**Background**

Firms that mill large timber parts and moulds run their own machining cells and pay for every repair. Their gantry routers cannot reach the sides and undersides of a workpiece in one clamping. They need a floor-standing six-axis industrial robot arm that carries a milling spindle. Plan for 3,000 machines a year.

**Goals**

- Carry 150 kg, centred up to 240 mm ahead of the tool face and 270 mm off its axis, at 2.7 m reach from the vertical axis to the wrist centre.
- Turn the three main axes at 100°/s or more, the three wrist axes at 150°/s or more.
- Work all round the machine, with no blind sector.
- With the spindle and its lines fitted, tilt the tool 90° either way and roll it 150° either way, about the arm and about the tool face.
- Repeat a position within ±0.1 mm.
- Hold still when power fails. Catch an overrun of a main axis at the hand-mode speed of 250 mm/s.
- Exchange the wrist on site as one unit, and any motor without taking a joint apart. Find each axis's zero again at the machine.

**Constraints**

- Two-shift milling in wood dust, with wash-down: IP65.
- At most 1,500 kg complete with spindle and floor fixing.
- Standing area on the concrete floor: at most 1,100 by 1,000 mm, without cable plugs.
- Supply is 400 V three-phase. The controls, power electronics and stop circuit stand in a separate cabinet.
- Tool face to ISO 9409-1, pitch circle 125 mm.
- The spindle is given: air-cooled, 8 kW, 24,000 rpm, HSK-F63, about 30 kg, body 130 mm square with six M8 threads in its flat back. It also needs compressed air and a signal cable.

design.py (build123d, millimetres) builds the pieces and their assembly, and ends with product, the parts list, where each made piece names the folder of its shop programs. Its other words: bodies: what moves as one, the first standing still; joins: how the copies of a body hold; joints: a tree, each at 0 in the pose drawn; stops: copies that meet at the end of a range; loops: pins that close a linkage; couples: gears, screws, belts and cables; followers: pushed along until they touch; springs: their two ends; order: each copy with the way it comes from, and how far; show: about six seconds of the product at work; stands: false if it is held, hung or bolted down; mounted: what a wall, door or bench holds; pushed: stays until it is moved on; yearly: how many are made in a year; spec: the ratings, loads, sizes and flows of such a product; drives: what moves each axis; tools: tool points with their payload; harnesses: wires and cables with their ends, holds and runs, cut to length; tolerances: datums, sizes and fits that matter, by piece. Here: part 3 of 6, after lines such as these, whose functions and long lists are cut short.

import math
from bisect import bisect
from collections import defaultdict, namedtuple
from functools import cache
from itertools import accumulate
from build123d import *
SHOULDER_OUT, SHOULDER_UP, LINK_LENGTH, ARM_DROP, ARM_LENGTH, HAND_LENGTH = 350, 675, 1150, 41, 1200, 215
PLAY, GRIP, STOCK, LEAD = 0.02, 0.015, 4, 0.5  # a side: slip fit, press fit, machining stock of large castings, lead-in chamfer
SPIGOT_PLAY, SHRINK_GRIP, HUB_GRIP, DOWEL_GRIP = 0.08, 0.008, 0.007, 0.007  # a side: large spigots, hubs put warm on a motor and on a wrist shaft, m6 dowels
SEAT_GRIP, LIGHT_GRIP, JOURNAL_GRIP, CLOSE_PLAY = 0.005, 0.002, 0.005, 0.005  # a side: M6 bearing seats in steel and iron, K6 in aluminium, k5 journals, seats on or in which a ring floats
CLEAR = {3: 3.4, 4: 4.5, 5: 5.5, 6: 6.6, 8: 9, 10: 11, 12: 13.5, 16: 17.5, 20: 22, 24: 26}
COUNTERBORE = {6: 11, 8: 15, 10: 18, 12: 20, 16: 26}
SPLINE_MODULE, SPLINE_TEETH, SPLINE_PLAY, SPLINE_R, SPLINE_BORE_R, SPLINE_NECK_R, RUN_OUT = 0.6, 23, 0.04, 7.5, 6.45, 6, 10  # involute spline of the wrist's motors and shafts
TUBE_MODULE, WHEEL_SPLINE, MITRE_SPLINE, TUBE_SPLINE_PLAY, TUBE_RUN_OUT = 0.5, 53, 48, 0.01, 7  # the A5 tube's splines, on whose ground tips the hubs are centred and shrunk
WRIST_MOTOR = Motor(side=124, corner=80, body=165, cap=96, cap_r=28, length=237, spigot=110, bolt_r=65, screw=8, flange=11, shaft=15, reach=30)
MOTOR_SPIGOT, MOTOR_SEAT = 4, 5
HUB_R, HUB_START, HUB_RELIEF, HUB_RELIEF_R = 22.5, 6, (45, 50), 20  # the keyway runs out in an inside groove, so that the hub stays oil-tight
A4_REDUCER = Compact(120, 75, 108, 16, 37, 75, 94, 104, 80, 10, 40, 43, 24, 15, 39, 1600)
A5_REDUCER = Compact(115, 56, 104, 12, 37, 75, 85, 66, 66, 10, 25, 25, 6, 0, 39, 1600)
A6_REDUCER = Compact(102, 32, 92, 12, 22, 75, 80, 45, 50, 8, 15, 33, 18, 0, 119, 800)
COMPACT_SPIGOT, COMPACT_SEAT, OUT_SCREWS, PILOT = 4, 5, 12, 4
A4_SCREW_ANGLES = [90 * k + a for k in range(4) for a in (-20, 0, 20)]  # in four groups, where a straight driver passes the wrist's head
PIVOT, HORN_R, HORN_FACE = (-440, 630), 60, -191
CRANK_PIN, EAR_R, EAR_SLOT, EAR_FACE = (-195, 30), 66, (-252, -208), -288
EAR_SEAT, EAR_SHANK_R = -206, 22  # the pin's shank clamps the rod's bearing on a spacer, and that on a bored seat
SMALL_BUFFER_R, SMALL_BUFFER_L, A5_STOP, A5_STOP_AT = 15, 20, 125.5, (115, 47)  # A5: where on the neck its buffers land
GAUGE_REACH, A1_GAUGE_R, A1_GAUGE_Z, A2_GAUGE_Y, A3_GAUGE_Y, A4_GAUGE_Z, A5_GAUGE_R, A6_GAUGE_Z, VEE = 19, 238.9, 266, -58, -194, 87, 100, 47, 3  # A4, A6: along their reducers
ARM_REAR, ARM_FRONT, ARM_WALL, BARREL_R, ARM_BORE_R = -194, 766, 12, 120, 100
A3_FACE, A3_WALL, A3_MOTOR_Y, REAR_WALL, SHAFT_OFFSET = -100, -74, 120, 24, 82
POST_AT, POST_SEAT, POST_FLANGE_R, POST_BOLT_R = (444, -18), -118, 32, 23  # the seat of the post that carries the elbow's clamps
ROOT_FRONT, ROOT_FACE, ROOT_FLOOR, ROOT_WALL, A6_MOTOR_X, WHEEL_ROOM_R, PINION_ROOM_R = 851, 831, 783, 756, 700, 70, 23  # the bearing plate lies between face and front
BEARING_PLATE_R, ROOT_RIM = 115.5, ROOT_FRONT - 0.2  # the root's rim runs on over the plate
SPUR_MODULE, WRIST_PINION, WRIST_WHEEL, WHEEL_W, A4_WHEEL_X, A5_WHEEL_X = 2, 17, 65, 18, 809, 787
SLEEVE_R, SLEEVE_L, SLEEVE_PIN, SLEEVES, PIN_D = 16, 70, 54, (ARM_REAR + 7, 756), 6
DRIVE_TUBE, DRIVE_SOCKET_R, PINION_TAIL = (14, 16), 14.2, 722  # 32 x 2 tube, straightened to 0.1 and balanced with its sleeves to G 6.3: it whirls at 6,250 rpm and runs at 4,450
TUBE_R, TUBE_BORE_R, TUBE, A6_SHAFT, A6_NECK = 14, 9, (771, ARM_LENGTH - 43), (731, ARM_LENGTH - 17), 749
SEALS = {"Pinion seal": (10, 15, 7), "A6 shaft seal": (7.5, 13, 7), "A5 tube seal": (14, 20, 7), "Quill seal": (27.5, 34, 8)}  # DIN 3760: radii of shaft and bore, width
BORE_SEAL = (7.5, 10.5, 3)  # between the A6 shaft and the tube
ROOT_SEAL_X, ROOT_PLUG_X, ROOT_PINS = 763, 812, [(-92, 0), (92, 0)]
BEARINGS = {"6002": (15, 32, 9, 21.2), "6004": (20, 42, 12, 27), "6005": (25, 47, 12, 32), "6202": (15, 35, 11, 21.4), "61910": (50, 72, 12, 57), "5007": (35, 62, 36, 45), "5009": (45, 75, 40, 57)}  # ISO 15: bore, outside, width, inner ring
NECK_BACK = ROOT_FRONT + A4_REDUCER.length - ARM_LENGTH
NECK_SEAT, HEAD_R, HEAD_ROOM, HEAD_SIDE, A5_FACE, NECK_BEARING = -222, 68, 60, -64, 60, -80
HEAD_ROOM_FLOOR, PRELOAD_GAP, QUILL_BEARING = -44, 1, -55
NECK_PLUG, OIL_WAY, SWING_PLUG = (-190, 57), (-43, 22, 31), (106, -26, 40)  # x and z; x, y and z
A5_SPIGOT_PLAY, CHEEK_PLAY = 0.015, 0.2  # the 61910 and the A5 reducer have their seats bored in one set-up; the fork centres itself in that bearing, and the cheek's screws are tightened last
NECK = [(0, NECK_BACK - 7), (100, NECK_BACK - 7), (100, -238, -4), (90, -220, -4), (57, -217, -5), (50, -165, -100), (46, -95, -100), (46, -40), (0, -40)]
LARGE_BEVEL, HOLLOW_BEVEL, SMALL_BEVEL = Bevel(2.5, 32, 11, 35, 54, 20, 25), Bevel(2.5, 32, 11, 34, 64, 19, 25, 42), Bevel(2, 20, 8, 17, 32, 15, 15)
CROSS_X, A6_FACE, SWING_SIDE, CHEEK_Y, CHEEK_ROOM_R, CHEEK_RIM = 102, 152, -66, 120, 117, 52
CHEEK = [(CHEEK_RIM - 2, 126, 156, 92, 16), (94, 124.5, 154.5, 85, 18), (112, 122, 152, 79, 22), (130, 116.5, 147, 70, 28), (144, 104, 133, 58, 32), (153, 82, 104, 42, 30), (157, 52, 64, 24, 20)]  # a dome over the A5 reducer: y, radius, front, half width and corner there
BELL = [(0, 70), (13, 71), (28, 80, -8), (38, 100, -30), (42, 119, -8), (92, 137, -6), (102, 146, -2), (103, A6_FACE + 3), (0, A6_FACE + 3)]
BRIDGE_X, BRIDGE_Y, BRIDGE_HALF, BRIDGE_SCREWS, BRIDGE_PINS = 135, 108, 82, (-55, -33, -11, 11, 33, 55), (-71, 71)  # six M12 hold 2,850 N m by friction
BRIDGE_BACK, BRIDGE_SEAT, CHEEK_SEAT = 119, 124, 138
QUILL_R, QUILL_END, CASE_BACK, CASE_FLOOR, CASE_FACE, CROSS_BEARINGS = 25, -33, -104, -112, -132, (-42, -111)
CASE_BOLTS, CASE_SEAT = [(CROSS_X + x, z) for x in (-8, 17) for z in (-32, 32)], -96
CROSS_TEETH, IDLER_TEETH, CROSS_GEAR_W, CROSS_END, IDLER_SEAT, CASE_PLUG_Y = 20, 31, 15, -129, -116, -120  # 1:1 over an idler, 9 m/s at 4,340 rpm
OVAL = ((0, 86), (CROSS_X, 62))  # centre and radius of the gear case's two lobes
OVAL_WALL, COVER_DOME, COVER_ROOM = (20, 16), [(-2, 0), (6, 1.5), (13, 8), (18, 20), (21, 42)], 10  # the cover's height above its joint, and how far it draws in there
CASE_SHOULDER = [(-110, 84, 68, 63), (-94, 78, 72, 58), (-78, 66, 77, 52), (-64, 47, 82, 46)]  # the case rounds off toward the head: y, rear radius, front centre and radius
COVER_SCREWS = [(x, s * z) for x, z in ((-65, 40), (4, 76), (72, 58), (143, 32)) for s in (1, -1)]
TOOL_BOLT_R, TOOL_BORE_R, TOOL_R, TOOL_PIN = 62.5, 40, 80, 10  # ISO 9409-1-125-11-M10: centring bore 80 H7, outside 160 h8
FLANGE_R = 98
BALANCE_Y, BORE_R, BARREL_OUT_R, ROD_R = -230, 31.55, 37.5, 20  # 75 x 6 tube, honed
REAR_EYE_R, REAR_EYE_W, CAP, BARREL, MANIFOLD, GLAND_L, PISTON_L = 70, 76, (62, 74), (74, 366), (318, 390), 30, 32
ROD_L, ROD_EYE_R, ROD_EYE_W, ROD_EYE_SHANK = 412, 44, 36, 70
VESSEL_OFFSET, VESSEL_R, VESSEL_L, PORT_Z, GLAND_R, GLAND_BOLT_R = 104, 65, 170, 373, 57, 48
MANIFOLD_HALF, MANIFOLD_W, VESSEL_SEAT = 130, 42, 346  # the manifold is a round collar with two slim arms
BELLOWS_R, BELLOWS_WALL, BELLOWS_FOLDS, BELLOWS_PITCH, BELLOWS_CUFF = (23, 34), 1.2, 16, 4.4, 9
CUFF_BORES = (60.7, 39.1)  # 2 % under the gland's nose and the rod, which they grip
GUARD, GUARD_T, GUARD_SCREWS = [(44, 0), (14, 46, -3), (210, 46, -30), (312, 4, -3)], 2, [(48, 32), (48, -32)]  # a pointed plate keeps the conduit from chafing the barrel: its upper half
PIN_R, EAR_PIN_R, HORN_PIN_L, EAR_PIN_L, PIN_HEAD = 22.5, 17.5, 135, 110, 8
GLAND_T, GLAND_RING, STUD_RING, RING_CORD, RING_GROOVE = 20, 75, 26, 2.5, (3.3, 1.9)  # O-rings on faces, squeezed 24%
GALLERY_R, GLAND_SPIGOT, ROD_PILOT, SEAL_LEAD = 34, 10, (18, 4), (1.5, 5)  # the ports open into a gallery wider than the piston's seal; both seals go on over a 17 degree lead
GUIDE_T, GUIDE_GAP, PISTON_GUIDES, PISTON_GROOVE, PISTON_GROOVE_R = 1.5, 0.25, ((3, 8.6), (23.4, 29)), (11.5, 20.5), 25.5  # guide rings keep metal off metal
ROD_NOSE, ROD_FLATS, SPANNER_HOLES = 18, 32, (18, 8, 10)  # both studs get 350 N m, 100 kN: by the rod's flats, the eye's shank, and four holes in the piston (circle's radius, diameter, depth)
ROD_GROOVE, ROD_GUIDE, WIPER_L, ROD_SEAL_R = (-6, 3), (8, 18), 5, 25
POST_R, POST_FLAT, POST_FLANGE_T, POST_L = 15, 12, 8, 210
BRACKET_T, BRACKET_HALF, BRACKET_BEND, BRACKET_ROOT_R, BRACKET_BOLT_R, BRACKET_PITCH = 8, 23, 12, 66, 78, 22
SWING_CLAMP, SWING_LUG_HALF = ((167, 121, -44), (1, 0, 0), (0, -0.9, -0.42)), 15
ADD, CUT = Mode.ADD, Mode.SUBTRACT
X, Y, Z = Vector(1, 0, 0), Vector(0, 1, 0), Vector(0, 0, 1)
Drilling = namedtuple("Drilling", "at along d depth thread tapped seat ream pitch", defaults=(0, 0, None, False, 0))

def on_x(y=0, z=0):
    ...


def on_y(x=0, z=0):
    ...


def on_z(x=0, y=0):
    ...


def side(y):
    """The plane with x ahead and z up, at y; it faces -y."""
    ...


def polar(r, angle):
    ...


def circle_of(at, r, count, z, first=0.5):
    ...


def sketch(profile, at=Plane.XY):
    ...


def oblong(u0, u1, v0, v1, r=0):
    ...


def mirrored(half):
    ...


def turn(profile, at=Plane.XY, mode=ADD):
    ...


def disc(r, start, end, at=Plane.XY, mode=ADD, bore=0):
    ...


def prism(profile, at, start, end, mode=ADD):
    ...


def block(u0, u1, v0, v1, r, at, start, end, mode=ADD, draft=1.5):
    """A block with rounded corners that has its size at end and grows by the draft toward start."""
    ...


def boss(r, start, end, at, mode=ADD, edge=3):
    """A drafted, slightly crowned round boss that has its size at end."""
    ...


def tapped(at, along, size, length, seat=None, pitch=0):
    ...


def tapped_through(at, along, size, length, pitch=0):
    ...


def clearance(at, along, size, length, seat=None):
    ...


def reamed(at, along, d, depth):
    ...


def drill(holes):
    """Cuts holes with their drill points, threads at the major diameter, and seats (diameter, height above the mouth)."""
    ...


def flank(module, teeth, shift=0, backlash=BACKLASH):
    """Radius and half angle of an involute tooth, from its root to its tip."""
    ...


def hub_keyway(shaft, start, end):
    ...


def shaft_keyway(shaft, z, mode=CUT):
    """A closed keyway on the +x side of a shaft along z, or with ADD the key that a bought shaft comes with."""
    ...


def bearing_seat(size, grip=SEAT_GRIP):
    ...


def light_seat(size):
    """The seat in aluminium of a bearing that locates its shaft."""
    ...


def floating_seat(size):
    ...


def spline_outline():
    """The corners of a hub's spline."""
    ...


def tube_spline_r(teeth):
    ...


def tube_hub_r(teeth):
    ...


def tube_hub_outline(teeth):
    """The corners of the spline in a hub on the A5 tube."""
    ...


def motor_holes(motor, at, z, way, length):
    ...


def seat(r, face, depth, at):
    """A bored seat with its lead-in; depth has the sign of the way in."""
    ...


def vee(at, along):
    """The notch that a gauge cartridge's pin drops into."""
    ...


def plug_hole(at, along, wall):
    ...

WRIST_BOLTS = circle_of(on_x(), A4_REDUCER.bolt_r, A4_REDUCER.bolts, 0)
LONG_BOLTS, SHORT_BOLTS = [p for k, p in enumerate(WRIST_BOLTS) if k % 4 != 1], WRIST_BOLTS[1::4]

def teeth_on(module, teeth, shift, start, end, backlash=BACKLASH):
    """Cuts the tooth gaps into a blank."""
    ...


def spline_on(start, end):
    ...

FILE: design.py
# ---- Wrist reducers
def compact_race(c, play):
    """The outside of the output hub with the vee of its crossed rollers."""
    r, z = c.hub_r + play, c.case_l - 17
    return [(r, z - 6), (r + 3, z), (r, z + 6)]


CASE_GAUGES = {A4_REDUCER: tapped_through((0, -A4_REDUCER.hub_r - GAUGE_REACH, A4_GAUGE_Z), Y, 8, 17), A6_REDUCER: tapped_through((0, -FLANGE_R - GAUGE_REACH, A6_GAUGE_Z), Y, 8, 17)}


def make_compact_case(c):
    spigot = c.spigot_r - (A5_SPIGOT_PLAY if c is A5_REDUCER else SPIGOT_PLAY)
    with BuildPart() as case:
        turn([(c.spigot_r - 4, -COMPACT_SPIGOT), (spigot, -COMPACT_SPIGOT, LEAD), (spigot, 0), (c.case_r, 0),
              (c.case_r, c.case_l, c.bolt_r + 8 - c.case_r), (c.hub_r + PLAY, c.case_l), *compact_race(c, PLAY)[::-1], (c.hub_r + PLAY, 6), (c.spigot_r - 4, 6)])
        drill([clearance(p, -Z, 8, c.seat, (14, c.case_l)) for p in circle_of(Plane.XY, c.bolt_r, c.bolts, c.seat)])
        if gauge := CASE_GAUGES.get(c):
            prism(oblong(-11, 11, gauge.at.Y, gauge.at.Y + 17, 2), Plane.XY, c.case_l - 10, gauge.at.Z + 9)
        drill([gauge or vee((-A5_GAUGE_R, 0, c.case_l), -Z)])
    return case.part


def output_points(c, at, z):
    return [at.from_local_coords((*polar(c.out_r, a), z)) for a in A4_SCREW_ANGLES] if c is A4_REDUCER else circle_of(at, c.out_r, OUT_SCREWS, z)


def output_holes(c):
    return [tapped(p, -Z, c.out_screw, 2 * c.out_screw) for p in output_points(c, Plane.XY, c.length)]


def make_compact_output(c):
    with BuildPart() as output:
        turn([(0, 1), (c.spigot_r - 5, 1), (c.spigot_r - 5, 7), (c.hub_r - PLAY, 7), *compact_race(c, -PLAY), (c.hub_r - PLAY, c.case_l), (c.hub_r - SPIGOT_PLAY, c.case_l), (c.hub_r - SPIGOT_PLAY, c.length, LEAD), (0, c.length)])
        disc(c.shaft / 2 + 3 + PLAY, 0, c.length - 8, mode=CUT)
        disc(c.shaft / 2 + 12, 12 - PLAY, c.length - 18 + PLAY, mode=CUT)
        if c.bore:
            disc(c.bore, 0, c.length, mode=CUT)
            disc(SEALS["A5 tube seal"][1], c.length - SEALS["A5 tube seal"][2], c.length, mode=CUT)
            drill([vee((0, -c.hub_r, A4_GAUGE_Z), Y)])
        drill(output_holes(c))
    return output.part


def make_compact_input(c):
    shoulder = -c.shoulder
    with BuildPart() as shaft:
        turn([(c.bore, -c.stub), (c.shaft / 2 + JOURNAL_GRIP, -c.stub, LEAD), (c.shaft / 2 + JOURNAL_GRIP, shoulder), (c.shaft / 2 + 3, shoulder), (c.shaft / 2 + 3, c.length - 9), (c.bore, c.length - 9)])
        disc(c.shaft / 2 + 11, 12, c.length - 18, bore=c.shaft / 2)
        shaft_keyway(c.shaft, (shoulder - c.stub) / 2, ADD)
    return shaft.part


# ---- Wrist drive: two motors on the arm's rear face turn A4 and A5 through long shafts; the A6 motor sits on the wrist, inside the arm
PINION_AXES = [on_x(0, s * SHAFT_OFFSET) for s in (1, -1)]
ROOT_PLUGS = [plug_hole((ROOT_PLUG_X, 0, way * (BARREL_R - 1)), Z * -way, 15) for way in (1, -1)]
ROOT_HOLES = [*(clearance(p + X * ROOT_FACE, -X, 8, ROOT_FACE - ARM_FRONT) for p in LONG_BOLTS), *(tapped(p + X * ROOT_FACE, -X, 8, 26) for p in SHORT_BOLTS),
              *motor_holes(WRIST_MOTOR, on_x(), A6_MOTOR_X, 1, 16), *(reamed((ROOT_FACE, *p), -X, 10, 14) for p in ROOT_PINS)]
BEARING_PLATE_HOLES = [*(clearance(p + X * ROOT_FACE, X, 8, ROOT_FRONT - ROOT_FACE) for p in WRIST_BOLTS), *(reamed((ROOT_FACE, *p), X, 10.02, ROOT_FRONT - ROOT_FACE + 1) for p in ROOT_PINS)]
OUTBOARD_SEAT, PLATE_BORE_R = BEARINGS["6002"][2] + 0.3, 50


@cache
def root_form():
    with BuildPart() as form:
        turn([(0, ARM_FRONT - 8), (BARREL_R + 2, ARM_FRONT - 8), (BARREL_R + 4, ROOT_FRONT + 3), (0, ROOT_FRONT + 3)], on_x())
        half = WRIST_MOTOR.side / 2 - 1
        block(-half, half, -half, half, 16, Plane.YZ, ARM_FRONT - 7, A6_MOTOR_X - 3)
    return form.part


@cache
def root_hollow():
    with BuildPart() as hollow:
        turn([(0, A6_MOTOR_X - 3), (46, A6_MOTOR_X - 3), (44, ROOT_WALL, -8), (0, ROOT_WALL)], on_x())
        turn([(0, ROOT_FLOOR + 1), (WHEEL_ROOM_R, ROOT_FLOOR + 1, -3), (WHEEL_ROOM_R + 1, ROOT_FRONT + 3), (0, ROOT_FRONT + 3)], on_x())
    return hollow.part


def make_wrist_root():
    with BuildPart() as root:
        add(root_form())
        add(root_hollow(), mode=CUT)
        spigot = ARM_BORE_R - SPIGOT_PLAY
        turn([(0, A6_MOTOR_X), (86, A6_MOTOR_X), (86, ARM_FRONT - 5), (spigot, ARM_FRONT - 5, LEAD), (spigot, ARM_FRONT), (BARREL_R, ARM_FRONT), (BARREL_R, ROOT_RIM), (0, ROOT_RIM)], on_x(), Mode.INTERSECT)
        seat(BEARING_PLATE_R + 0.5, ROOT_RIM, ROOT_FACE - ROOT_RIM, on_x())
        seat(WRIST_MOTOR.spigot / 2, A6_MOTOR_X, MOTOR_SEAT, on_x())
        for at, size, seal in ((on_x(), "6005", "A6 shaft seal"), *((at, "6004", "Pinion seal") for at in PINION_AXES)):
            disc(PINION_ROOM_R, ROOT_FLOOR + 1, ROOT_FACE, at, CUT)
            disc(light_seat(size), ROOT_FLOOR - 12, ROOT_FACE, at, CUT)
            disc(SEALS[seal][1], ROOT_SEAL_X, ROOT_FACE, at, CUT)
            disc(12, ROOT_WALL - 2, ROOT_FACE, at, CUT)
        disc(19, ROOT_FLOOR - 13, ROOT_FACE, on_x(), CUT)
        drill(ROOT_HOLES + ROOT_PLUGS)
    return root.part


@cache
def bearing_plate_form():
    with BuildPart() as form:
        turn([(PLATE_BORE_R + 1, ROOT_FACE - 2), (BEARING_PLATE_R + 2, ROOT_FACE - 2), (BEARING_PLATE_R + 3, ROOT_FRONT + 2), (PLATE_BORE_R, ROOT_FRONT + 2)], on_x())
    return form.part


def make_bearing_plate():
    """Shuts the root's gear room, and carries the far end of both pinions."""
    with BuildPart() as plate:
        add(bearing_plate_form())
        turn([(0, ROOT_FACE), (BEARING_PLATE_R, ROOT_FACE, 1), (BEARING_PLATE_R, ROOT_FRONT, 1), (0, ROOT_FRONT)], on_x(), Mode.INTERSECT)
        seat(A4_REDUCER.spigot_r, ROOT_FRONT, -COMPACT_SEAT, on_x())
        for at in PINION_AXES:
            seat(floating_seat("6002"), ROOT_FACE, OUTBOARD_SEAT, at)
            disc(12.5, ROOT_FACE, ROOT_FACE + OUTBOARD_SEAT + 1, at, CUT)
        drill(BEARING_PLATE_HOLES)
    return plate.part

def wrist_pinion_profile(start, stock=0):
    tip, (journal, nose) = SPUR_MODULE * (WRIST_PINION + 2) / 2, (BEARINGS[size][0] / 2 + JOURNAL_GRIP + stock for size in ("6004", "6002"))
    neck, end = SLEEVES[1] - RUN_OUT, ROOT_FACE + BEARINGS["6002"][2]
    return [(0, PINION_TAIL), (SPLINE_R, PINION_TAIL, LEAD), (SPLINE_R, neck), (SPLINE_NECK_R, neck), (SPLINE_NECK_R, SLEEVES[1]), (journal, SLEEVES[1], 1 + stock), (journal, ROOT_FLOOR), (13, ROOT_FLOOR), (13, start),
            (tip, start), (tip, start + WHEEL_W), (10, start + WHEEL_W), (10, ROOT_FACE), (nose, ROOT_FACE), (nose, end, LEAD + stock), (0, end)]


def make_wrist_pinion(start):
    with BuildPart() as pinion:
        turn(wrist_pinion_profile(start))
        teeth_on(SPUR_MODULE, WRIST_PINION, 0, start, start + WHEEL_W)
        spline_on(PINION_TAIL, SLEEVES[1] - RUN_OUT)
    return pinion.part


WHEELS = {"A4 wheel": A4_REDUCER.shaft / 2 - HUB_GRIP, "A5 wheel": tube_hub_r(WHEEL_SPLINE) - 0.1}  # their bores; like the mitre gears, 0.02 tight at most: they slide on at 150 C


def wheel_profile(bore, lead=LEAD):
    tip = SPUR_MODULE * (WRIST_WHEEL + 2) / 2
    return [(bore, 0, lead), (tip, 0), (tip, WHEEL_W), (bore, WHEEL_W, lead)]


A5_WHEEL = wheel_profile(WHEELS["A5 wheel"], 1.2)


def make_a4_wheel():
    with BuildPart() as wheel:
        turn(wheel_profile(WHEELS["A4 wheel"]))
        teeth_on(SPUR_MODULE, WRIST_WHEEL, 0, 0, WHEEL_W)
        hub_keyway(A4_REDUCER.shaft, 0, WHEEL_W)
    return wheel.part


def make_a5_wheel():
    with BuildPart() as wheel:
        turn(A5_WHEEL)
        teeth_on(SPUR_MODULE, WRIST_WHEEL, 0, 0, WHEEL_W)
        prism(tube_hub_outline(WHEEL_SPLINE), Plane.XY, 0, WHEEL_W, CUT)
    return wheel.part


def tube_profile(inner, outer, length):
    return [(inner, 0, LEAD), (outer, 0, LEAD), (outer, length, LEAD), (inner, length, LEAD)]


SLEEVE_STEP, SLEEVE_SCREW = 36, 22
SLEEVE = [(SPLINE_BORE_R - 0.1, 0, 1.6), (SLEEVE_R, 0, LEAD), (SLEEVE_R, SLEEVE_STEP + 4), (DRIVE_SOCKET_R + GRIP, SLEEVE_STEP + 4), (DRIVE_SOCKET_R + GRIP, SLEEVE_L, LEAD),
          (10, SLEEVE_L, LEAD), (10, SLEEVE_STEP), (SPLINE_BORE_R - 0.1, SLEEVE_STEP)]
DRIVE_SHAFT, DRIVE_SOCKET_L = (SLEEVES[0] + SLEEVE[2][1], SLEEVES[1] - SLEEVE[2][1]), 32
SLEEVE_HOLES = [reamed((0, SLEEVE_R, SLEEVE_PIN), -Y, PIN_D, 2 * SLEEVE_R + 1), tapped_through((SLEEVE_R, 0, SLEEVE_SCREW), -X, 6, 10)]
SHAFT_PINS = (SLEEVES[0] + SLEEVE_PIN, SLEEVES[1] - SLEEVE_PIN)
DRIVE_SHAFT_HOLES = [reamed((0, DRIVE_TUBE[1], z), -Y, PIN_D, 2 * DRIVE_TUBE[1] + 1) for z in SHAFT_PINS]
COUPLING_L = A6_NECK + RUN_OUT - A6_MOTOR_X - HUB_START - 1  # it floats between the shoulders of motor and shaft
COUPLING = tube_profile(SPLINE_BORE_R - 0.1, 11, COUPLING_L)


def make_shaft_sleeve():
    with BuildPart() as sleeve:
        turn(SLEEVE)
        prism(spline_outline(), Plane.XY, 0, SLEEVE_L, CUT)
        drill(SLEEVE_HOLES)
    return sleeve.part


def make_a6_coupling():
    with BuildPart() as coupling:
        turn(COUPLING)
        prism(spline_outline(), Plane.XY, 0, COUPLING_L, CUT)
    return coupling.part


DRIVE_SOCKETS = (DRIVE_SHAFT[0], DRIVE_SHAFT[0] + DRIVE_SOCKET_L), (DRIVE_SHAFT[1] - DRIVE_SOCKET_L, DRIVE_SHAFT[1])
TUBE_JOURNAL_R, TUBE_LAND_R, TUBE_SHOULDER = BEARINGS["6005"][0] / 2 + JOURNAL_GRIP, TUBE_R - 0.05, ARM_LENGTH + NECK_BEARING
WHEEL_RING, WHEEL_RING_GROOVE = (12.8, 15.8, 1.2), 1.3  # DIN 471 27: radii and thickness
TUBE_SPLINES = (WHEEL_SPLINE, A5_WHEEL_X, A5_WHEEL_X + WHEEL_W + 5), (MITRE_SPLINE, TUBE[1] - 16, TUBE[1])  # teeth, from, to
TUBE_LAND = (TUBE_SPLINES[0][2], ARM_LENGTH + NECK_BACK + 10)  # ground, for the lip seal
TUBE_GROOVES = [(WHEEL_RING[0], A5_WHEEL_X + WHEEL_W, WHEEL_RING_GROOVE), (12.5, TUBE_SPLINES[0][2], TUBE_RUN_OUT), (11.25, TUBE_SPLINES[1][1] - TUBE_RUN_OUT, TUBE_RUN_OUT)]  # radius, from, width
TUBE_PROFILE = [(TUBE_BORE_R, TUBE[0] + BORE_SEAL[2] + LEAD), (BORE_SEAL[1], TUBE[0] + BORE_SEAL[2] + LEAD), (BORE_SEAL[1], TUBE[0], LEAD), (TUBE_JOURNAL_R, TUBE[0], LEAD), (TUBE_JOURNAL_R, A5_WHEEL_X),
                (tube_spline_r(WHEEL_SPLINE), A5_WHEEL_X), (tube_spline_r(WHEEL_SPLINE), TUBE_LAND[0]), (TUBE_LAND_R, TUBE_LAND[0]),
                (TUBE_LAND_R, TUBE_LAND[1]), (TUBE_R, TUBE_LAND[1]), (TUBE_R, TUBE_SHOULDER), (TUBE_JOURNAL_R, TUBE_SHOULDER), (TUBE_JOURNAL_R, TUBE[1], LEAD), (TUBE_BORE_R, TUBE[1])]
CROSS_R = SMALL_BEVEL.bore / 2 + JOURNAL_GRIP
A6_SHAFT_PROFILE = [(0, A6_SHAFT[0]), (SPLINE_R, A6_SHAFT[0], LEAD), (SPLINE_R, A6_NECK), (SPLINE_NECK_R, A6_NECK), (SPLINE_NECK_R, A6_NECK + RUN_OUT), (SPLINE_R, A6_NECK + RUN_OUT), (SPLINE_R, ROOT_FLOOR), (8, ROOT_FLOOR),
                    (8, ARM_LENGTH - HOLLOW_BEVEL.seat), (CROSS_R, ARM_LENGTH - HOLLOW_BEVEL.seat), (CROSS_R, A6_SHAFT[1], LEAD), (0, A6_SHAFT[1])]
A6_SHAFT_KEY = A6_SHAFT[1] - 7.5
PRELOAD_SPRING = [(20, PRELOAD_GAP - 0.3), (23.25, 0), (23.25, 0.5), (20, PRELOAD_GAP + 0.2)]  # the tube's front bearing floats on it; it pushes the way that the mitre gears do
SPACERS = {"Tube spacer": tube_profile(12.55, 15.5, A5_WHEEL_X - ROOT_FLOOR), "Horn spacer": tube_profile(PIN_R + 0.1, PIN_R + 5, HORN_FACE - BALANCE_Y - BEARINGS["5009"][2] / 2),
           "Ear spacer": tube_profile(EAR_PIN_R + 0.1, EAR_SHANK_R - 0.1, EAR_SEAT - BALANCE_Y - BEARINGS["5007"][2] / 2)}  # picked by length: the tube's to set the mesh, the ear's to bring both eyes into line


def make_drive_shaft():
    with BuildPart() as shaft:
        disc(DRIVE_TUBE[1], *DRIVE_SHAFT, bore=DRIVE_TUBE[0])
        for socket in DRIVE_SOCKETS:
            disc(DRIVE_SOCKET_R, *socket, mode=CUT)
        drill(DRIVE_SHAFT_HOLES)
    return shaft.part


def make_a5_tube():
    with BuildPart() as tube:
        turn(TUBE_PROFILE)
        for r, start, width in TUBE_GROOVES:
            disc(TUBE_R + 1, start, start + width, mode=CUT, bore=r)
        for teeth, start, end in TUBE_SPLINES:
            teeth_on(TUBE_MODULE, teeth, 0, start, end, TUBE_SPLINE_PLAY)
    return tube.part


def make_a6_shaft():
    with BuildPart() as shaft:
        turn(A6_SHAFT_PROFILE)
        spline_on(A6_SHAFT[0], A6_NECK)
        shaft_keyway(15, A6_SHAFT_KEY)
    return shaft.part


CROSS_TEETH_AT, CROSS_TIP = (-CROSS_END - CROSS_GEAR_W, -CROSS_END), SPUR_MODULE * (CROSS_TEETH + 2) / 2
CROSS_KEY, IDLER_BEARING = SMALL_BEVEL.front + 7.5, (-IDLER_SEAT, BEARINGS["6202"][2] - IDLER_SEAT)
IDLER_PIN_R = BEARINGS["6202"][0] / 2  # h5, as the inner ring stands still
IDLER_PIN = [(0, IDLER_BEARING[0] - 28), (IDLER_PIN_R, IDLER_BEARING[0] - 28, 1), (IDLER_PIN_R, IDLER_BEARING[1]), (10, IDLER_BEARING[1]), (10, -CASE_FACE - 0.5, LEAD), (0, -CASE_FACE - 0.5)]  # the cover keeps it in


def cross_shaft_profile(stock=0):
    start, end = CROSS_TEETH_AT
    return [(0, SMALL_BEVEL.front), (CROSS_R + stock, SMALL_BEVEL.front, LEAD + stock), (CROSS_R + stock, -CROSS_BEARINGS[1]), (10, -CROSS_BEARINGS[1]), (10, start), (CROSS_TIP, start), (CROSS_TIP, end), (0, end)]


def make_cross_shaft():
    with BuildPart() as shaft:
        turn(cross_shaft_profile())
        teeth_on(SPUR_MODULE, CROSS_TEETH, 0, *CROSS_TEETH_AT)
        shaft_keyway(15, CROSS_KEY)
    return shaft.part


def idler_profile(stock=0):
    (start, end), tip, bore = CROSS_TEETH_AT, SPUR_MODULE * (IDLER_TEETH + 2) / 2, bearing_seat("6202") - stock
    return [(15, start), (tip, start), (tip, end), (bore, end, LEAD + stock), (bore, IDLER_BEARING[0]), (15, IDLER_BEARING[0])]


def make_idler():
    with BuildPart() as idler:
        turn(idler_profile())
        teeth_on(SPUR_MODULE, IDLER_TEETH, 0, *CROSS_TEETH_AT)
    return idler.part


def make_mitre_gear(b):
    """A straight mitre gear with its apex at the origin and a tooth on +x."""
    r, s = b.module * b.teeth / 2, math.sqrt(0.5)
    toe, dedendum = 1 - b.face * s / r, 1.25 * b.module * s
    half = [(u - r / s, v) for u, v in (polar(*p) for p in flank(b.module, b.teeth / s, backlash=0.2)[1:])]
    half.insert(0, (-1.6 * b.module, half[0][1]))
    sections = []
    for f in (toe, 1):
        with BuildSketch(Plane((r * f, 0, r * f), (s, 0, -s), (s, 0, s))) as tooth:
            with BuildLine():
                left, right = ([(u * f, way * v * f) for u, v in half] for way in (1, -1))
                Polyline(left[1], left[0], right[0], right[1])
                ThreePointArc(*right[1:])
                Line(right[3], left[3])
                ThreePointArc(*left[1:])
            make_face()
        sections.append(tooth.sketch)
    with BuildPart() as tooth:
        loft(sections, ruled=True)
    with BuildPart() as mitre:
        heel, nose = (r - dedendum + 0.3, r + dedendum + 0.3), ((r - dedendum) * toe - 0.3, (r + dedendum) * toe - 0.3)
        bore = tube_hub_r(MITRE_SPLINE) - 0.1 if b.seat else b.bore / 2 - HUB_GRIP
        turn([(bore, b.front), (sum(nose) - b.front, b.front), nose, heel, (heel[0] - 2, heel[1] + 2), (b.hub_r, heel[1] + 2), (b.hub_r, b.back, LEAD), (bore, b.back, LEAD)], Plane.XY.rotated((0, 0, 180 / b.teeth)))
        with PolarLocations(0, b.teeth):
            add(tooth.part)
        if b.seat:
            disc(bearing_seat("6002", LIGHT_GRIP), 0, b.seat, mode=CUT)
            prism(tube_hub_outline(MITRE_SPLINE), Plane.XY, b.seat, b.back, CUT)
        else:
            hub_keyway(b.bore, 0, b.back)
    return mitre.part


# ---- Wrist castings
NECK_HOLES = [*(clearance(p, -X, 10, NECK_SEAT - NECK_BACK) for p in output_points(A4_REDUCER, on_x(), NECK_SEAT)),
              *(tapped_through(p, -Y, 8, 17) for p in circle_of(on_y(), A5_REDUCER.bolt_r, A5_REDUCER.bolts, A5_FACE))]
BRACKET_SCREWS = [tuple(Vector(BRACKET_BOLT_R, way * BRACKET_PITCH / 2).rotate(Axis.Z, -45))[:2] for way in (1, -1)]
NECK_BRACKET_HOLES = [tapped_through((NECK_BACK, *p), X, 8, NECK_SEAT - NECK_BACK) for p in BRACKET_SCREWS]
NECK_ROOM_END, NECK_SEAT_R, NECK_SHOULDER, NECK_HOLE_R = NECK_BEARING - 3, 64, NECK_BEARING + BEARINGS["6005"][2] + PRELOAD_GAP, 20
NECK_PLUGS = [plug_hole((NECK_PLUG[0], 0, way * NECK_PLUG[1]), Z * -way, 14) for way in (1, -1)]
OIL_WAYS = [Drilling(Vector(*OIL_WAY[:2], way * OIL_WAY[2]), Vector(polar(1, 210)), 8, 52) for way in (1, -1)]  # from the head into the neck


@cache
def wrist_body_form():
    with BuildPart() as form:
        turn(NECK, on_x())
        for way in (1, -1):
            boss(13, 0, way * (NECK_PLUG[1] + 1.5), on_z(NECK_PLUG[0]), edge=1)
        turn([(0, HEAD_SIDE - 7), (HEAD_R - 1, HEAD_SIDE, -20), (HEAD_R - 1, 40), (A5_REDUCER.case_r, 46, -4), (A5_REDUCER.case_r, A5_FACE + 3), (0, A5_FACE + 3)], on_y().rotated((0, 90, 0)))
    return form.part


@cache
def neck_hollow():
    with BuildPart() as hollow:
        turn([(0, NECK_BACK - 11), (47, NECK_BACK - 11), (47, -219), (41, -165), (37, NECK_ROOM_END, -3), (0, NECK_ROOM_END)], on_x())
    return hollow.part


@cache
def head_hollow():
    with BuildPart() as hollow:
        turn([(0, HEAD_ROOM_FLOOR), (HEAD_ROOM, HEAD_ROOM_FLOOR, -12), (HEAD_ROOM, A5_FACE + 6), (0, A5_FACE + 6)], on_y())
    return hollow.part


def make_wrist_body():
    with BuildPart() as wrist:
        add(wrist_body_form())
        add([neck_hollow(), head_hollow()], mode=CUT)
        disc(110, NECK_BACK - 20, NECK_BACK - PILOT, on_x(), CUT)
        seat(A4_REDUCER.hub_r, NECK_BACK - PILOT, PILOT, on_x())
        disc(110, NECK_SEAT, NECK_SEAT + 8, on_x(), CUT, NECK_SEAT_R)
        disc(floating_seat("6005"), NECK_ROOM_END - 1, NECK_SHOULDER, on_x(), CUT)
        disc(NECK_HOLE_R, NECK_ROOM_END, -50, on_x(), CUT)
        disc(120, A5_FACE, A5_FACE + 10, on_y(), CUT)
        seat(A5_REDUCER.spigot_r, A5_FACE, -COMPACT_SEAT, on_y())
        disc(HEAD_R, HEAD_SIDE - 10, HEAD_SIDE, on_y(), CUT)
        seat(bearing_seat("61910"), HEAD_ROOM_FLOOR, QUILL_BEARING - HEAD_ROOM_FLOOR, on_y())
        seat(SEALS["Quill seal"][1], HEAD_SIDE, QUILL_BEARING - HEAD_SIDE, on_y())
        drill(NECK_HOLES + NECK_BRACKET_HOLES + NECK_PLUGS + OIL_WAYS)
    return wrist.part


CROSS_AXIS = on_y(CROSS_X)
A5_SEATS = [Plane(Vector(A5_STOP_AT[0], 0, -way * (A5_STOP_AT[1] + SMALL_BUFFER_L)).rotate(Axis.Y, way * (A5_STOP - 180)), z_dir=(Z * way).rotate(Axis.Y, way * (A5_STOP - 180))) for way in (1, -1)]
A5_BUFFER_HOLES = [tapped(s.origin, -s.z_dir, 8, 12, (2 * SMALL_BUFFER_R + 4, 12)) for s in A5_SEATS]
SWING_PLUGS = [plug_hole((*SWING_PLUG[:2], way * SWING_PLUG[2]), Z * -way, 16) for way in (1, -1)]
SWING_HOLES = [*(tapped_through(p, -X, 8, 18) for p in circle_of(on_x(), A6_REDUCER.bolt_r, A6_REDUCER.bolts, A6_FACE)),
               *(tapped((BRIDGE_X, BRIDGE_Y, z), -Y, 12, 22) for z in BRIDGE_SCREWS), *(reamed((BRIDGE_X, BRIDGE_Y, z), -Y, 10, 14) for z in BRIDGE_PINS),
               *(tapped((x, SWING_SIDE, z), Y, 8, 12) for x, z in CASE_BOLTS)]


@cache
def swing_form():
    with BuildPart() as form:
        turn(BELL, on_x())
        loft([sketch(mirrored([(31 - g, BRIDGE_HALF + 16 + g, -22), (BRIDGE_Y + 2 + g, BRIDGE_HALF - 1 + g)]), Plane.YZ.offset(x)) for g, x in ((1, A6_FACE + 3), (0, BRIDGE_BACK))], ruled=True)
        loft([sketch(oblong(SWING_SIDE - 2 - g, -50 + g, -half, half, 2), Plane.YZ.offset(x)) for x, g, half in ((71, 0, 22), (84, 0.3, 43), (A6_FACE + 3, 1.8, 45))], ruled=True)
        prism([(71, -12), (92, -41), (A6_FACE + 3, -43), (A6_FACE + 3, 43), (92, 41), (71, 12)], Plane.XZ, 4, 55)
    return form.part


def make_swing_housing():
    with BuildPart() as swing:
        add(swing_form())
        disc(160, A6_FACE, A6_FACE + 10, on_x(), CUT)
        seat(A6_REDUCER.spigot_r, A6_FACE, -COMPACT_SEAT, on_x())
        disc(QUILL_R - 0.5, CROSS_X + 4, A6_FACE, on_x(), CUT)
        prism(oblong(100, 170, -90, 90), Plane.XZ, -BRIDGE_Y - 10, -BRIDGE_Y, CUT)
        prism(oblong(50, 133, -100, 100), Plane.XZ, -SWING_SIDE, 120, CUT)
        seat(QUILL_R, SWING_SIDE, 56, CROSS_AXIS)
        drill(SWING_HOLES + A5_BUFFER_HOLES + SWING_PLUGS)
    return swing.part


def lobes(circles, at, grow=0):
    """The outline that runs round two circles (centre along u, radius)."""
    (a, p), (b, q) = ((u, r + grow) for u, r in circles)
    angle = math.degrees(math.acos((p - q) / (b - a)))
    on = lambda u, r, t: Vector(polar(r, t)) + (u, 0)
    with BuildSketch(at) as face:
        with BuildLine():
            ThreePointArc(on(a, p, angle), on(a, p, 180), on(a, p, -angle))
            Line(on(a, p, -angle), on(b, q, -angle))
            ThreePointArc(on(b, q, -angle), on(b, q, 0), on(b, q, angle))
            Line(on(b, q, angle), on(a, p, angle))
        make_face()
    return face.sketch


A5_GAUGE = tapped_through((-A5_GAUGE_R, A5_FACE + A5_REDUCER.case_l + GAUGE_REACH, 0), -Y, 8, 16)._replace(seat=(22, 17))
CHEEK_HOLES = [*(clearance(p, -Y, 10, CHEEK_SEAT - CHEEK_Y, (COUNTERBORE[10], 20)) for p in circle_of(on_y(), A5_REDUCER.out_r, OUT_SCREWS, CHEEK_SEAT)),
               *(clearance((BRIDGE_X, BRIDGE_SEAT, z), -Y, 12, BRIDGE_SEAT - BRIDGE_Y, (COUNTERBORE[12], 24)) for z in BRIDGE_SCREWS),
               reamed((BRIDGE_X, BRIDGE_Y, BRIDGE_PINS[0]), Y, 10.02, 13), Drilling(Vector(BRIDGE_X, BRIDGE_Y, BRIDGE_PINS[1]), Y, 10.2, 13),  # one dowel locates, the other only clocks
               A5_GAUGE, tapped(SWING_CLAMP[0], -X, 10, 13, (24, 3))]
A5_OUTPUT = A5_FACE + A5_REDUCER.length


def cheek_outline(y, r, front, half, corner):
    touch = math.degrees(math.atan2(half, front) + math.acos(r / math.hypot(front, half)))
    with BuildSketch(side(y)) as face:
        with BuildLine():
            ThreePointArc(polar(r, touch), (-r, 0), polar(r, -touch))
            Polyline(polar(r, -touch), (front, -half), (front, half), polar(r, touch))
        make_face()
        fillet(face.vertices().group_by(Axis.X)[-1], corner)
    return face.sketch


@cache
def cheek_form():
    with BuildPart() as form:
        loft([cheek_outline(*row) for row in CHEEK[:2]], ruled=True)
        loft([cheek_outline(*row) for row in CHEEK[1:]])
        x, y, z = SWING_CLAMP[0]
        block(BRIDGE_X - 10, x + 1, -z - SWING_LUG_HALF, -z + SWING_LUG_HALF, 3, on_y(), BRIDGE_Y - 2, y + SWING_LUG_HALF - 1)
    return form.part


@cache
def cheek_hollow():
    rim = CHEEK[0][0]
    with BuildPart() as hollow:
        turn([(0, rim), (CHEEK_ROOM_R + 1, rim), (CHEEK_ROOM_R, CHEEK_Y, -7), (0, CHEEK_Y)], on_y())
        prism([(60, rim), (BRIDGE_BACK - 1, rim, -24), (BRIDGE_BACK - 1, BRIDGE_Y - 2), (SWING_CLAMP[0][0] + 6, BRIDGE_Y - 2), (SWING_CLAMP[0][0] + 6, rim - 4), (60, rim - 4)], Plane.XY, -115, 115)
        prism(oblong(60, BRIDGE_BACK + 1, -52, 52, 1), on_y(), rim, BRIDGE_Y + 3)
    return hollow.part


def make_swing_cheek():
    with BuildPart() as cheek:
        add(cheek_form())
        add(cheek_hollow(), mode=CUT)
        prism(oblong(BRIDGE_BACK - 1, SWING_CLAMP[0][0] + 6, BRIDGE_Y - 4, BRIDGE_Y), Plane.XY, -115, 115, CUT)
        disc(200, CHEEK_RIM - 5, CHEEK_RIM, on_y(), CUT)
        seat(A5_REDUCER.hub_r + CHEEK_PLAY, CHEEK_Y, A5_OUTPUT - CHEEK_Y, on_y())
        drill(CHEEK_HOLES)
    return cheek.part


GEAR_CASE_HOLES = [*(clearance((x, CASE_SEAT, z), Y, 8, SWING_SIDE - CASE_SEAT, (14, CASE_SEAT - CASE_FLOOR + 1)) for x, z in CASE_BOLTS), *(tapped((x, CASE_FACE, z), Y, 6, 14) for x, z in COVER_SCREWS),
                   reamed((CROSS_X / 2, IDLER_SEAT, 0), Y, 14.98, 30)._replace(seat=(22, 3))]
CASE_PLUGS = [plug_hole((u + way * (r - 1.5), CASE_PLUG_Y, 0), X * -way, wall - 1) for (u, r), wall, way in zip(OVAL, OVAL_WALL, (-1, 1))]
QUILL_FITS, QUILL_STEP = (CLOSE_PLAY, PLAY), (QUILL_R + 0.25, QUILL_BEARING - 1)  # the first quill floats in the 61910, and has a step for the seal's sleeve
SEAL_SLEEVE = [(QUILL_STEP[0] - 0.025, SWING_SIDE, LEAD), (SEALS["Quill seal"][0], SWING_SIDE), (SEALS["Quill seal"][0], QUILL_BEARING - 0.5, 0.8), (QUILL_STEP[0] - 0.025, QUILL_BEARING - 0.5)]
OVAL_ROOM = [(u, r - wall) for (u, r), wall in zip(OVAL, OVAL_WALL)]


@cache
def gear_case_form():
    with BuildPart() as form:
        loft([lobes(OVAL, side(CASE_FACE - 2)), lobes(OVAL, side(CASE_BACK), -1)], ruled=True)
        fillet(form.faces().sort_by(Axis.Y)[-1].edges(), 5)
        loft([lobes(((0, rear), (centre, front)), side(y)) for y, rear, centre, front in CASE_SHOULDER])
        block(60, 130, -44, 44, 18, on_y(), CASE_BACK - 1, SWING_SIDE + 2)
        for u, _ in OVAL:
            boss(QUILL_R + 2, SWING_SIDE, QUILL_END + 2, on_y(u), edge=1)
    return form.part


@cache
def gear_case_hollow():
    with BuildPart() as hollow:
        extrude(lobes(OVAL_ROOM, side(CASE_FLOOR)), CASE_FLOOR - CASE_FACE + 2, dir=-Y)
        disc(10, IDLER_SEAT - 2, CASE_FLOOR, on_y(CROSS_X / 2), CUT)
    return hollow.part


def make_gear_case():
    with BuildPart() as case:
        add(gear_case_form())
        add(gear_case_hollow(), mode=CUT)
        prism(oblong(-200, 200, -200, 200), on_y(), CASE_FACE, SWING_SIDE, Mode.INTERSECT)
        disc(QUILL_STEP[0], SWING_SIDE, QUILL_STEP[1], on_y())
        for (u, _), fit in zip(OVAL, QUILL_FITS):
            turn([(0, SWING_SIDE), (QUILL_R - fit, SWING_SIDE), (QUILL_R - fit, QUILL_END, LEAD), (0, QUILL_END)], on_y(u))
            seat(light_seat("6002"), QUILL_END, -BEARINGS["6002"][2], on_y(u))
            disc(floating_seat("6002"), CASE_FLOOR - 1, CROSS_BEARINGS[1] + OUTBOARD_SEAT, on_y(u), CUT)
            disc(12.5, CASE_FACE, QUILL_END, on_y(u), CUT)
        drill(GEAR_CASE_HOLES + CASE_PLUGS)
    return case.part


GEAR_COVER_HOLES = [clearance((x, CASE_FACE - 4, z), Y, 6, 4, (COUNTERBORE[6], 16)) for x, z in COVER_SCREWS]


@cache
def gear_cover_form():
    with BuildPart() as form:
        loft([lobes(OVAL, side(CASE_FACE - rise), -inset) for rise, inset in COVER_DOME])
    return form.part


@cache
def gear_cover_hollow():
    with BuildPart() as hollow:
        loft([lobes(OVAL_ROOM, side(CASE_FACE + 2)), lobes(OVAL_ROOM, side(CASE_FACE - COVER_ROOM), -COVER_ROOM)], ruled=True)
    return hollow.part


def make_gear_cover():
    with BuildPart() as cover:
        add(gear_cover_form())
        add(gear_cover_hollow(), mode=CUT)
        disc(200, CASE_FACE, CASE_FACE + 10, on_y(), CUT)
        drill(GEAR_COVER_HOLES)
    return cover.part


FLANGE_BACK = A6_FACE + A6_REDUCER.length - HAND_LENGTH
TOOL_FLANGE = [(TOOL_BORE_R, FLANGE_BACK), (A6_REDUCER.hub_r, FLANGE_BACK), (A6_REDUCER.hub_r, FLANGE_BACK - 7, LEAD), (FLANGE_R, FLANGE_BACK - 7, 1), (FLANGE_R, -7, 1), (TOOL_R, -7), (TOOL_R, 0, LEAD), (TOOL_BORE_R, 0, LEAD)]
FLANGE_NOTCH = vee((0, -FLANGE_R, A6_FACE + A6_GAUGE_Z - HAND_LENGTH), Y)
TOOL_POINTS = circle_of(Plane.XY, TOOL_BOLT_R, 12, 0, 0)
TOOL_FLANGE_HOLES = [reamed(TOOL_POINTS[0], -Z, TOOL_PIN, 1 - FLANGE_BACK), *(tapped_through(p, -Z, 10, -FLANGE_BACK) for p in TOOL_POINTS[1:]),
                     *(clearance(p, -Z, 8, 9, (COUNTERBORE[8], 10)) for p in circle_of(Plane.XY, A6_REDUCER.out_r, OUT_SCREWS, -9))]


def make_tool_flange():
    with BuildPart() as flange:
        turn(TOOL_FLANGE)
        drill(TOOL_FLANGE_HOLES + [FLANGE_NOTCH])
    return flange.part


# ---- Counterbalance: z runs from the rear pivot along the rod
END_CAP = [(0, CAP[0]), (BARREL_OUT_R, CAP[0], 4), (BARREL_OUT_R, CAP[1], 3), (BORE_R - 0.3, CAP[1]), (BORE_R - 0.3, CAP[1] + 4, LEAD), (0, CAP[1] + 4)]
BARREL_HOLES = [Drilling(Vector(BARREL_OUT_R, 0, CAP[1] + 7), -X, 3, 7)]  # vents the room behind the piston
BARREL_PROFILE = [(BORE_R, BARREL[0]), (BARREL_OUT_R, BARREL[0]), (BARREL_OUT_R, BARREL[1]), (BORE_R + SEAL_LEAD[0], BARREL[1]), (BORE_R, BARREL[1] - SEAL_LEAD[1])]
PISTON_FLOOR = PISTON_L - ROD_PILOT[1]
PISTON = [(0, 0), (BORE_R - GUIDE_GAP, 0, 1), (BORE_R - GUIDE_GAP, PISTON_L, 1), (ROD_PILOT[0], PISTON_L, LEAD), (ROD_PILOT[0], PISTON_FLOOR), (0, PISTON_FLOOR)]
PISTON_GROOVES = [(PISTON_GROOVE_R, *PISTON_GROOVE), *((BORE_R - GUIDE_T, *span) for span in PISTON_GUIDES)]
PISTON_HOLES = [tapped_through((0, 0, PISTON_FLOOR), -Z, 20, PISTON_FLOOR), *(Drilling(p, Z, *SPANNER_HOLES[1:]) for p in circle_of(Plane.XY, SPANNER_HOLES[0], 4, 0))]
ROD_PROFILE = [(0, -ROD_PILOT[1]), (ROD_PILOT[0] - PLAY, -ROD_PILOT[1], LEAD), (ROD_PILOT[0] - PLAY, 1), (ROD_R, 1), (ROD_R, ROD_L - ROD_NOSE - SEAL_LEAD[1]),
               (ROD_R - SEAL_LEAD[0], ROD_L - ROD_NOSE), (ROD_R - SEAL_LEAD[0], ROD_L), (0, ROD_L)]
ROD_HOLES = [tapped((0, 0, -ROD_PILOT[1]), Z, 20, 30), tapped((0, 0, ROD_L), -Z, 20, 30)]
GLAND = [(ROD_R + GUIDE_GAP, -GLAND_SPIGOT, LEAD), (GALLERY_R - PLAY, -GLAND_SPIGOT, LEAD), (GALLERY_R - PLAY, 0), (GLAND_R, 0, 1), (GLAND_R, GLAND_T, 1), (31, GLAND_T), (31, GLAND_L, 2),
         (ROD_SEAL_R, GLAND_L, LEAD), (ROD_SEAL_R, GLAND_L - WIPER_L), (ROD_R + GUIDE_GAP, GLAND_L - WIPER_L)]
GLAND_GROOVES = [(ROD_SEAL_R, *ROD_GROOVE), (ROD_R + GUIDE_T, *ROD_GUIDE)]
PISTON_SEAL = [(PISTON_GROOVE_R, 0.2), (BORE_R - PLAY, 0.2), (BORE_R - PLAY, 2), (BORE_R - 1.5, 2.3), (BORE_R + 0.8, 4.5), (BORE_R - 1.5, 6.7), (BORE_R - PLAY, 7), (BORE_R - PLAY, 8.8), (PISTON_GROOVE_R, 8.8)]
GLAND_HOLES = [clearance(p, -Z, 10, GLAND_T) for p in circle_of(Plane.XY, GLAND_BOLT_R, 4, GLAND_T)]
GLAND_GROOVE, STUD_GROOVE = (GLAND_RING / 2 + RING_CORD - RING_GROOVE[0], GLAND_RING / 2 + RING_CORD), (STUD_RING / 2, STUD_RING / 2 + RING_GROOVE[0])  # each ring lies on the wall that the oil presses it to
GAUGE_PORT, VALVE_PORT = Vector(-84, -MANIFOLD_W / 2, PORT_Z), Vector(84, -MANIFOLD_W / 2, PORT_Z)
MANIFOLD_HOLES = [*(tapped(p, -Z, 10, 18) for p in circle_of(Plane.XY, GLAND_BOLT_R, 4, MANIFOLD[1])),
                  *(h for s in (1, -1) for h in (tapped((s * VESSEL_OFFSET, 0, VESSEL_SEAT), Z, 22, 15, pitch=1.5)._replace(depth=17), Drilling(Vector(s * VESSEL_OFFSET, 0, VESSEL_SEAT), Z, 9, PORT_Z - VESSEL_SEAT),
                                                 tapped((s * MANIFOLD_HALF, 0, PORT_Z), X * -s, 16, 14, pitch=1.5), Drilling(Vector(s * MANIFOLD_HALF, 0, PORT_Z), X * -s, 10, MANIFOLD_HALF - GALLERY_R + 2))),
                  *(tapped(p, Y, 16, 14, pitch=1.5) for p in (GAUGE_PORT, VALVE_PORT))]


def eye_outline(r, shank, half):
    """An eye about the origin whose shank, half wide to each side, ends at +u."""
    meet = math.sqrt(r * r - half * half)
    with BuildSketch() as face:
        with BuildLine():
            ThreePointArc((meet, half), (-r, 0), (meet, -half))
            Polyline((meet, -half), (shank, -half), (shank, half), (meet, half))
        make_face()
        fillet([v for v in face.vertices() if abs(v.X - meet) < 0.01], 9)
    return face.sketch

REAR_EYE, ROD_EYE = (REAR_EYE_R, CAP[0], 40, REAR_EYE_W, "5009"), (ROD_EYE_R, ROD_EYE_SHANK, 22, ROD_EYE_W, "5007")
ROD_EYE_HOLES, REAR_EYE_HOLES = [tapped((ROD_EYE_SHANK, 0, 0), -X, 20, 26)._replace(depth=30)], [tapped((*p, -REAR_EYE_W / 2), Z, 6, 12) for p in GUARD_SCREWS]


def make_eye(r, shank, half, width, size, holes=()):
    with BuildPart() as eye:
        extrude(eye_outline(r, shank, half), width / 2, both=True)
        seat(bearing_seat(size, GRIP), width / 2, -(width + BEARINGS[size][2]) / 2, Plane.XY)
        disc(BEARINGS[size][1] / 2 - 4, -width, width, mode=CUT)
        if holes:
            drill(holes)
    return eye.part


def manifold_outline():
    with BuildSketch(Plane.XY.offset(VESSEL_SEAT)) as face:
        RectangleRounded(2 * MANIFOLD_HALF, MANIFOLD_W, 9)
        Circle(GLAND_R)
        fillet([v for v in face.vertices() if abs(v.X) < GLAND_R and abs(abs(v.Y) - MANIFOLD_W / 2) < 0.01], 12)
    return face.sketch


def make_manifold():
    with BuildPart() as manifold:
        extrude(manifold_outline(), MANIFOLD[1] - VESSEL_SEAT)
        disc(GLAND_R, MANIFOLD[0], VESSEL_SEAT)
        seat(BARREL_OUT_R + 0.15, MANIFOLD[0], BARREL[1] - MANIFOLD[0], Plane.XY)
        seat(GALLERY_R, MANIFOLD[1], BARREL[1] - MANIFOLD[1], Plane.XY)
        turn(oblong(*GLAND_GROOVE, MANIFOLD[1] - RING_GROOVE[1], MANIFOLD[1]), mode=CUT)
        drill([h for h in MANIFOLD_HOLES if h.thread])
        drill([h for h in MANIFOLD_HOLES if not h.thread])
    return manifold.part


def make_piston():
    with BuildPart() as piston:
        turn(PISTON)
        for r, start, end in PISTON_GROOVES:
            disc(BORE_R, start, end, mode=CUT, bore=r)
        turn(oblong(*STUD_GROOVE, PISTON_FLOOR - RING_GROOVE[1], PISTON_FLOOR), mode=CUT)
        drill(PISTON_HOLES)
    return piston.part


def make_piston_rod():
    with BuildPart() as rod:
        turn(ROD_PROFILE)
        for way in (1, -1):
            prism(oblong(*sorted((way * ROD_FLATS / 2, way * ROD_R)), -ROD_R, ROD_R), Plane.XY, ROD_L - ROD_NOSE + 2, ROD_L, CUT)
        drill(ROD_HOLES)
    return rod.part


def make_gland():
    with BuildPart() as gland:
        turn(GLAND)
        for groove in GLAND_GROOVES:
            disc(*groove, mode=CUT)
        drill(GLAND_HOLES)
    return gland.part


def make_round(profile, holes=()):
    with BuildPart() as part:
        turn(profile)
        if holes:
            drill(holes)
    return part.part


def pin_profile(r, length, head, shoulder):
    """It stops short of its hole's floor, so that the screw clamps what lies under its shoulder."""
    return [(CLEAR[12] / 2, -PIN_HEAD), (head, -PIN_HEAD, 1.5), (head, shoulder, LEAD), (r + JOURNAL_GRIP, shoulder), (r + JOURNAL_GRIP, length - 1, 1), (CLEAR[12] / 2, length - 1)]


HORN_PIN = pin_profile(PIN_R, HORN_PIN_L, PIN_R + 5, (REAR_EYE_W - BEARINGS["5009"][2]) / 2 + 1)
EAR_PIN = pin_profile(EAR_PIN_R, EAR_PIN_L, EAR_SHANK_R, BALANCE_Y - BEARINGS["5007"][2] / 2 - EAR_FACE)


def make_accumulator():
    """A welded diaphragm accumulator; its port's thread points to +z."""
    with BuildPart() as vessel:
        turn([(0, -30 - VESSEL_L), (VESSEL_R, -30 - VESSEL_L, -62), (VESSEL_R, -30, -62), (0, -30)])
        disc(VESSEL_R + 0.8, -33 - VESSEL_L / 2, -27 - VESSEL_L / 2)
        disc(16, -40 - VESSEL_L, -10)
        with BuildSketch():
            RegularPolygon(18, 6, major_radius=False)
        extrude(amount=-14)
        disc(11, 0, 14)
        turn([(0, -44 - VESSEL_L + 28), (VESSEL_R - 9, -44 - VESSEL_L + 28, -52), (VESSEL_R - 9, -52, -50), (5, -52), (5, 14), (0, 14)], mode=CUT)
    return vessel.part


def make_rod_bellows():
    """Its cuffs grip the gland's nose and the rod."""
    (root, crest), start, (nose, rod) = BELLOWS_R, GLAND_L + 3, (d / 2 for d in CUFF_BORES)
    end = start + (BELLOWS_FOLDS + 0.5) * BELLOWS_PITCH
    folds = [(root if k % 2 else crest, start + k * BELLOWS_PITCH / 2) for k in range(2 * BELLOWS_FOLDS + 1)]
    outside, inside = ([(r, z + s * BELLOWS_WALL / 2) for r, z in folds for s in ((-1, 1) if r == tip else (0,))] for tip in (crest, root))
    with BuildPart() as bellows:
        turn([(nose, GLAND_L - BELLOWS_CUFF), (crest, GLAND_L - BELLOWS_CUFF), *outside[1:], (ROD_R + BELLOWS_WALL, end), (ROD_R + BELLOWS_WALL, end + BELLOWS_CUFF), (rod, end + BELLOWS_CUFF), (rod, end - BELLOWS_WALL),
              *((r - 2 * BELLOWS_WALL, z) for r, z in inside[:0:-1]), (nose, start)])
    return bellows.part


def guard_flat():
    with BuildSketch() as flat:
        add(sketch(mirrored(GUARD)[-2::-1]))
        with Locations(GUARD_SCREWS):
            Circle(CLEAR[6] / 2, mode=CUT)
    return flat.sketch


def make_barrel_guard():
    with BuildPart() as guard:
        extrude(guard_flat(), GUARD_T, dir=Z)
    return guard.part


# ---- Dress pack and tool
POST = [(0, 0), (POST_FLANGE_R, 0, LEAD), (POST_FLANGE_R, POST_FLANGE_T, 1), (POST_R, POST_FLANGE_T, -1), (POST_R, POST_L, 2), (0, POST_L)]
POST_SCREWS = circle_of(Plane.XY, POST_BOLT_R, 4, POST_FLANGE_T)
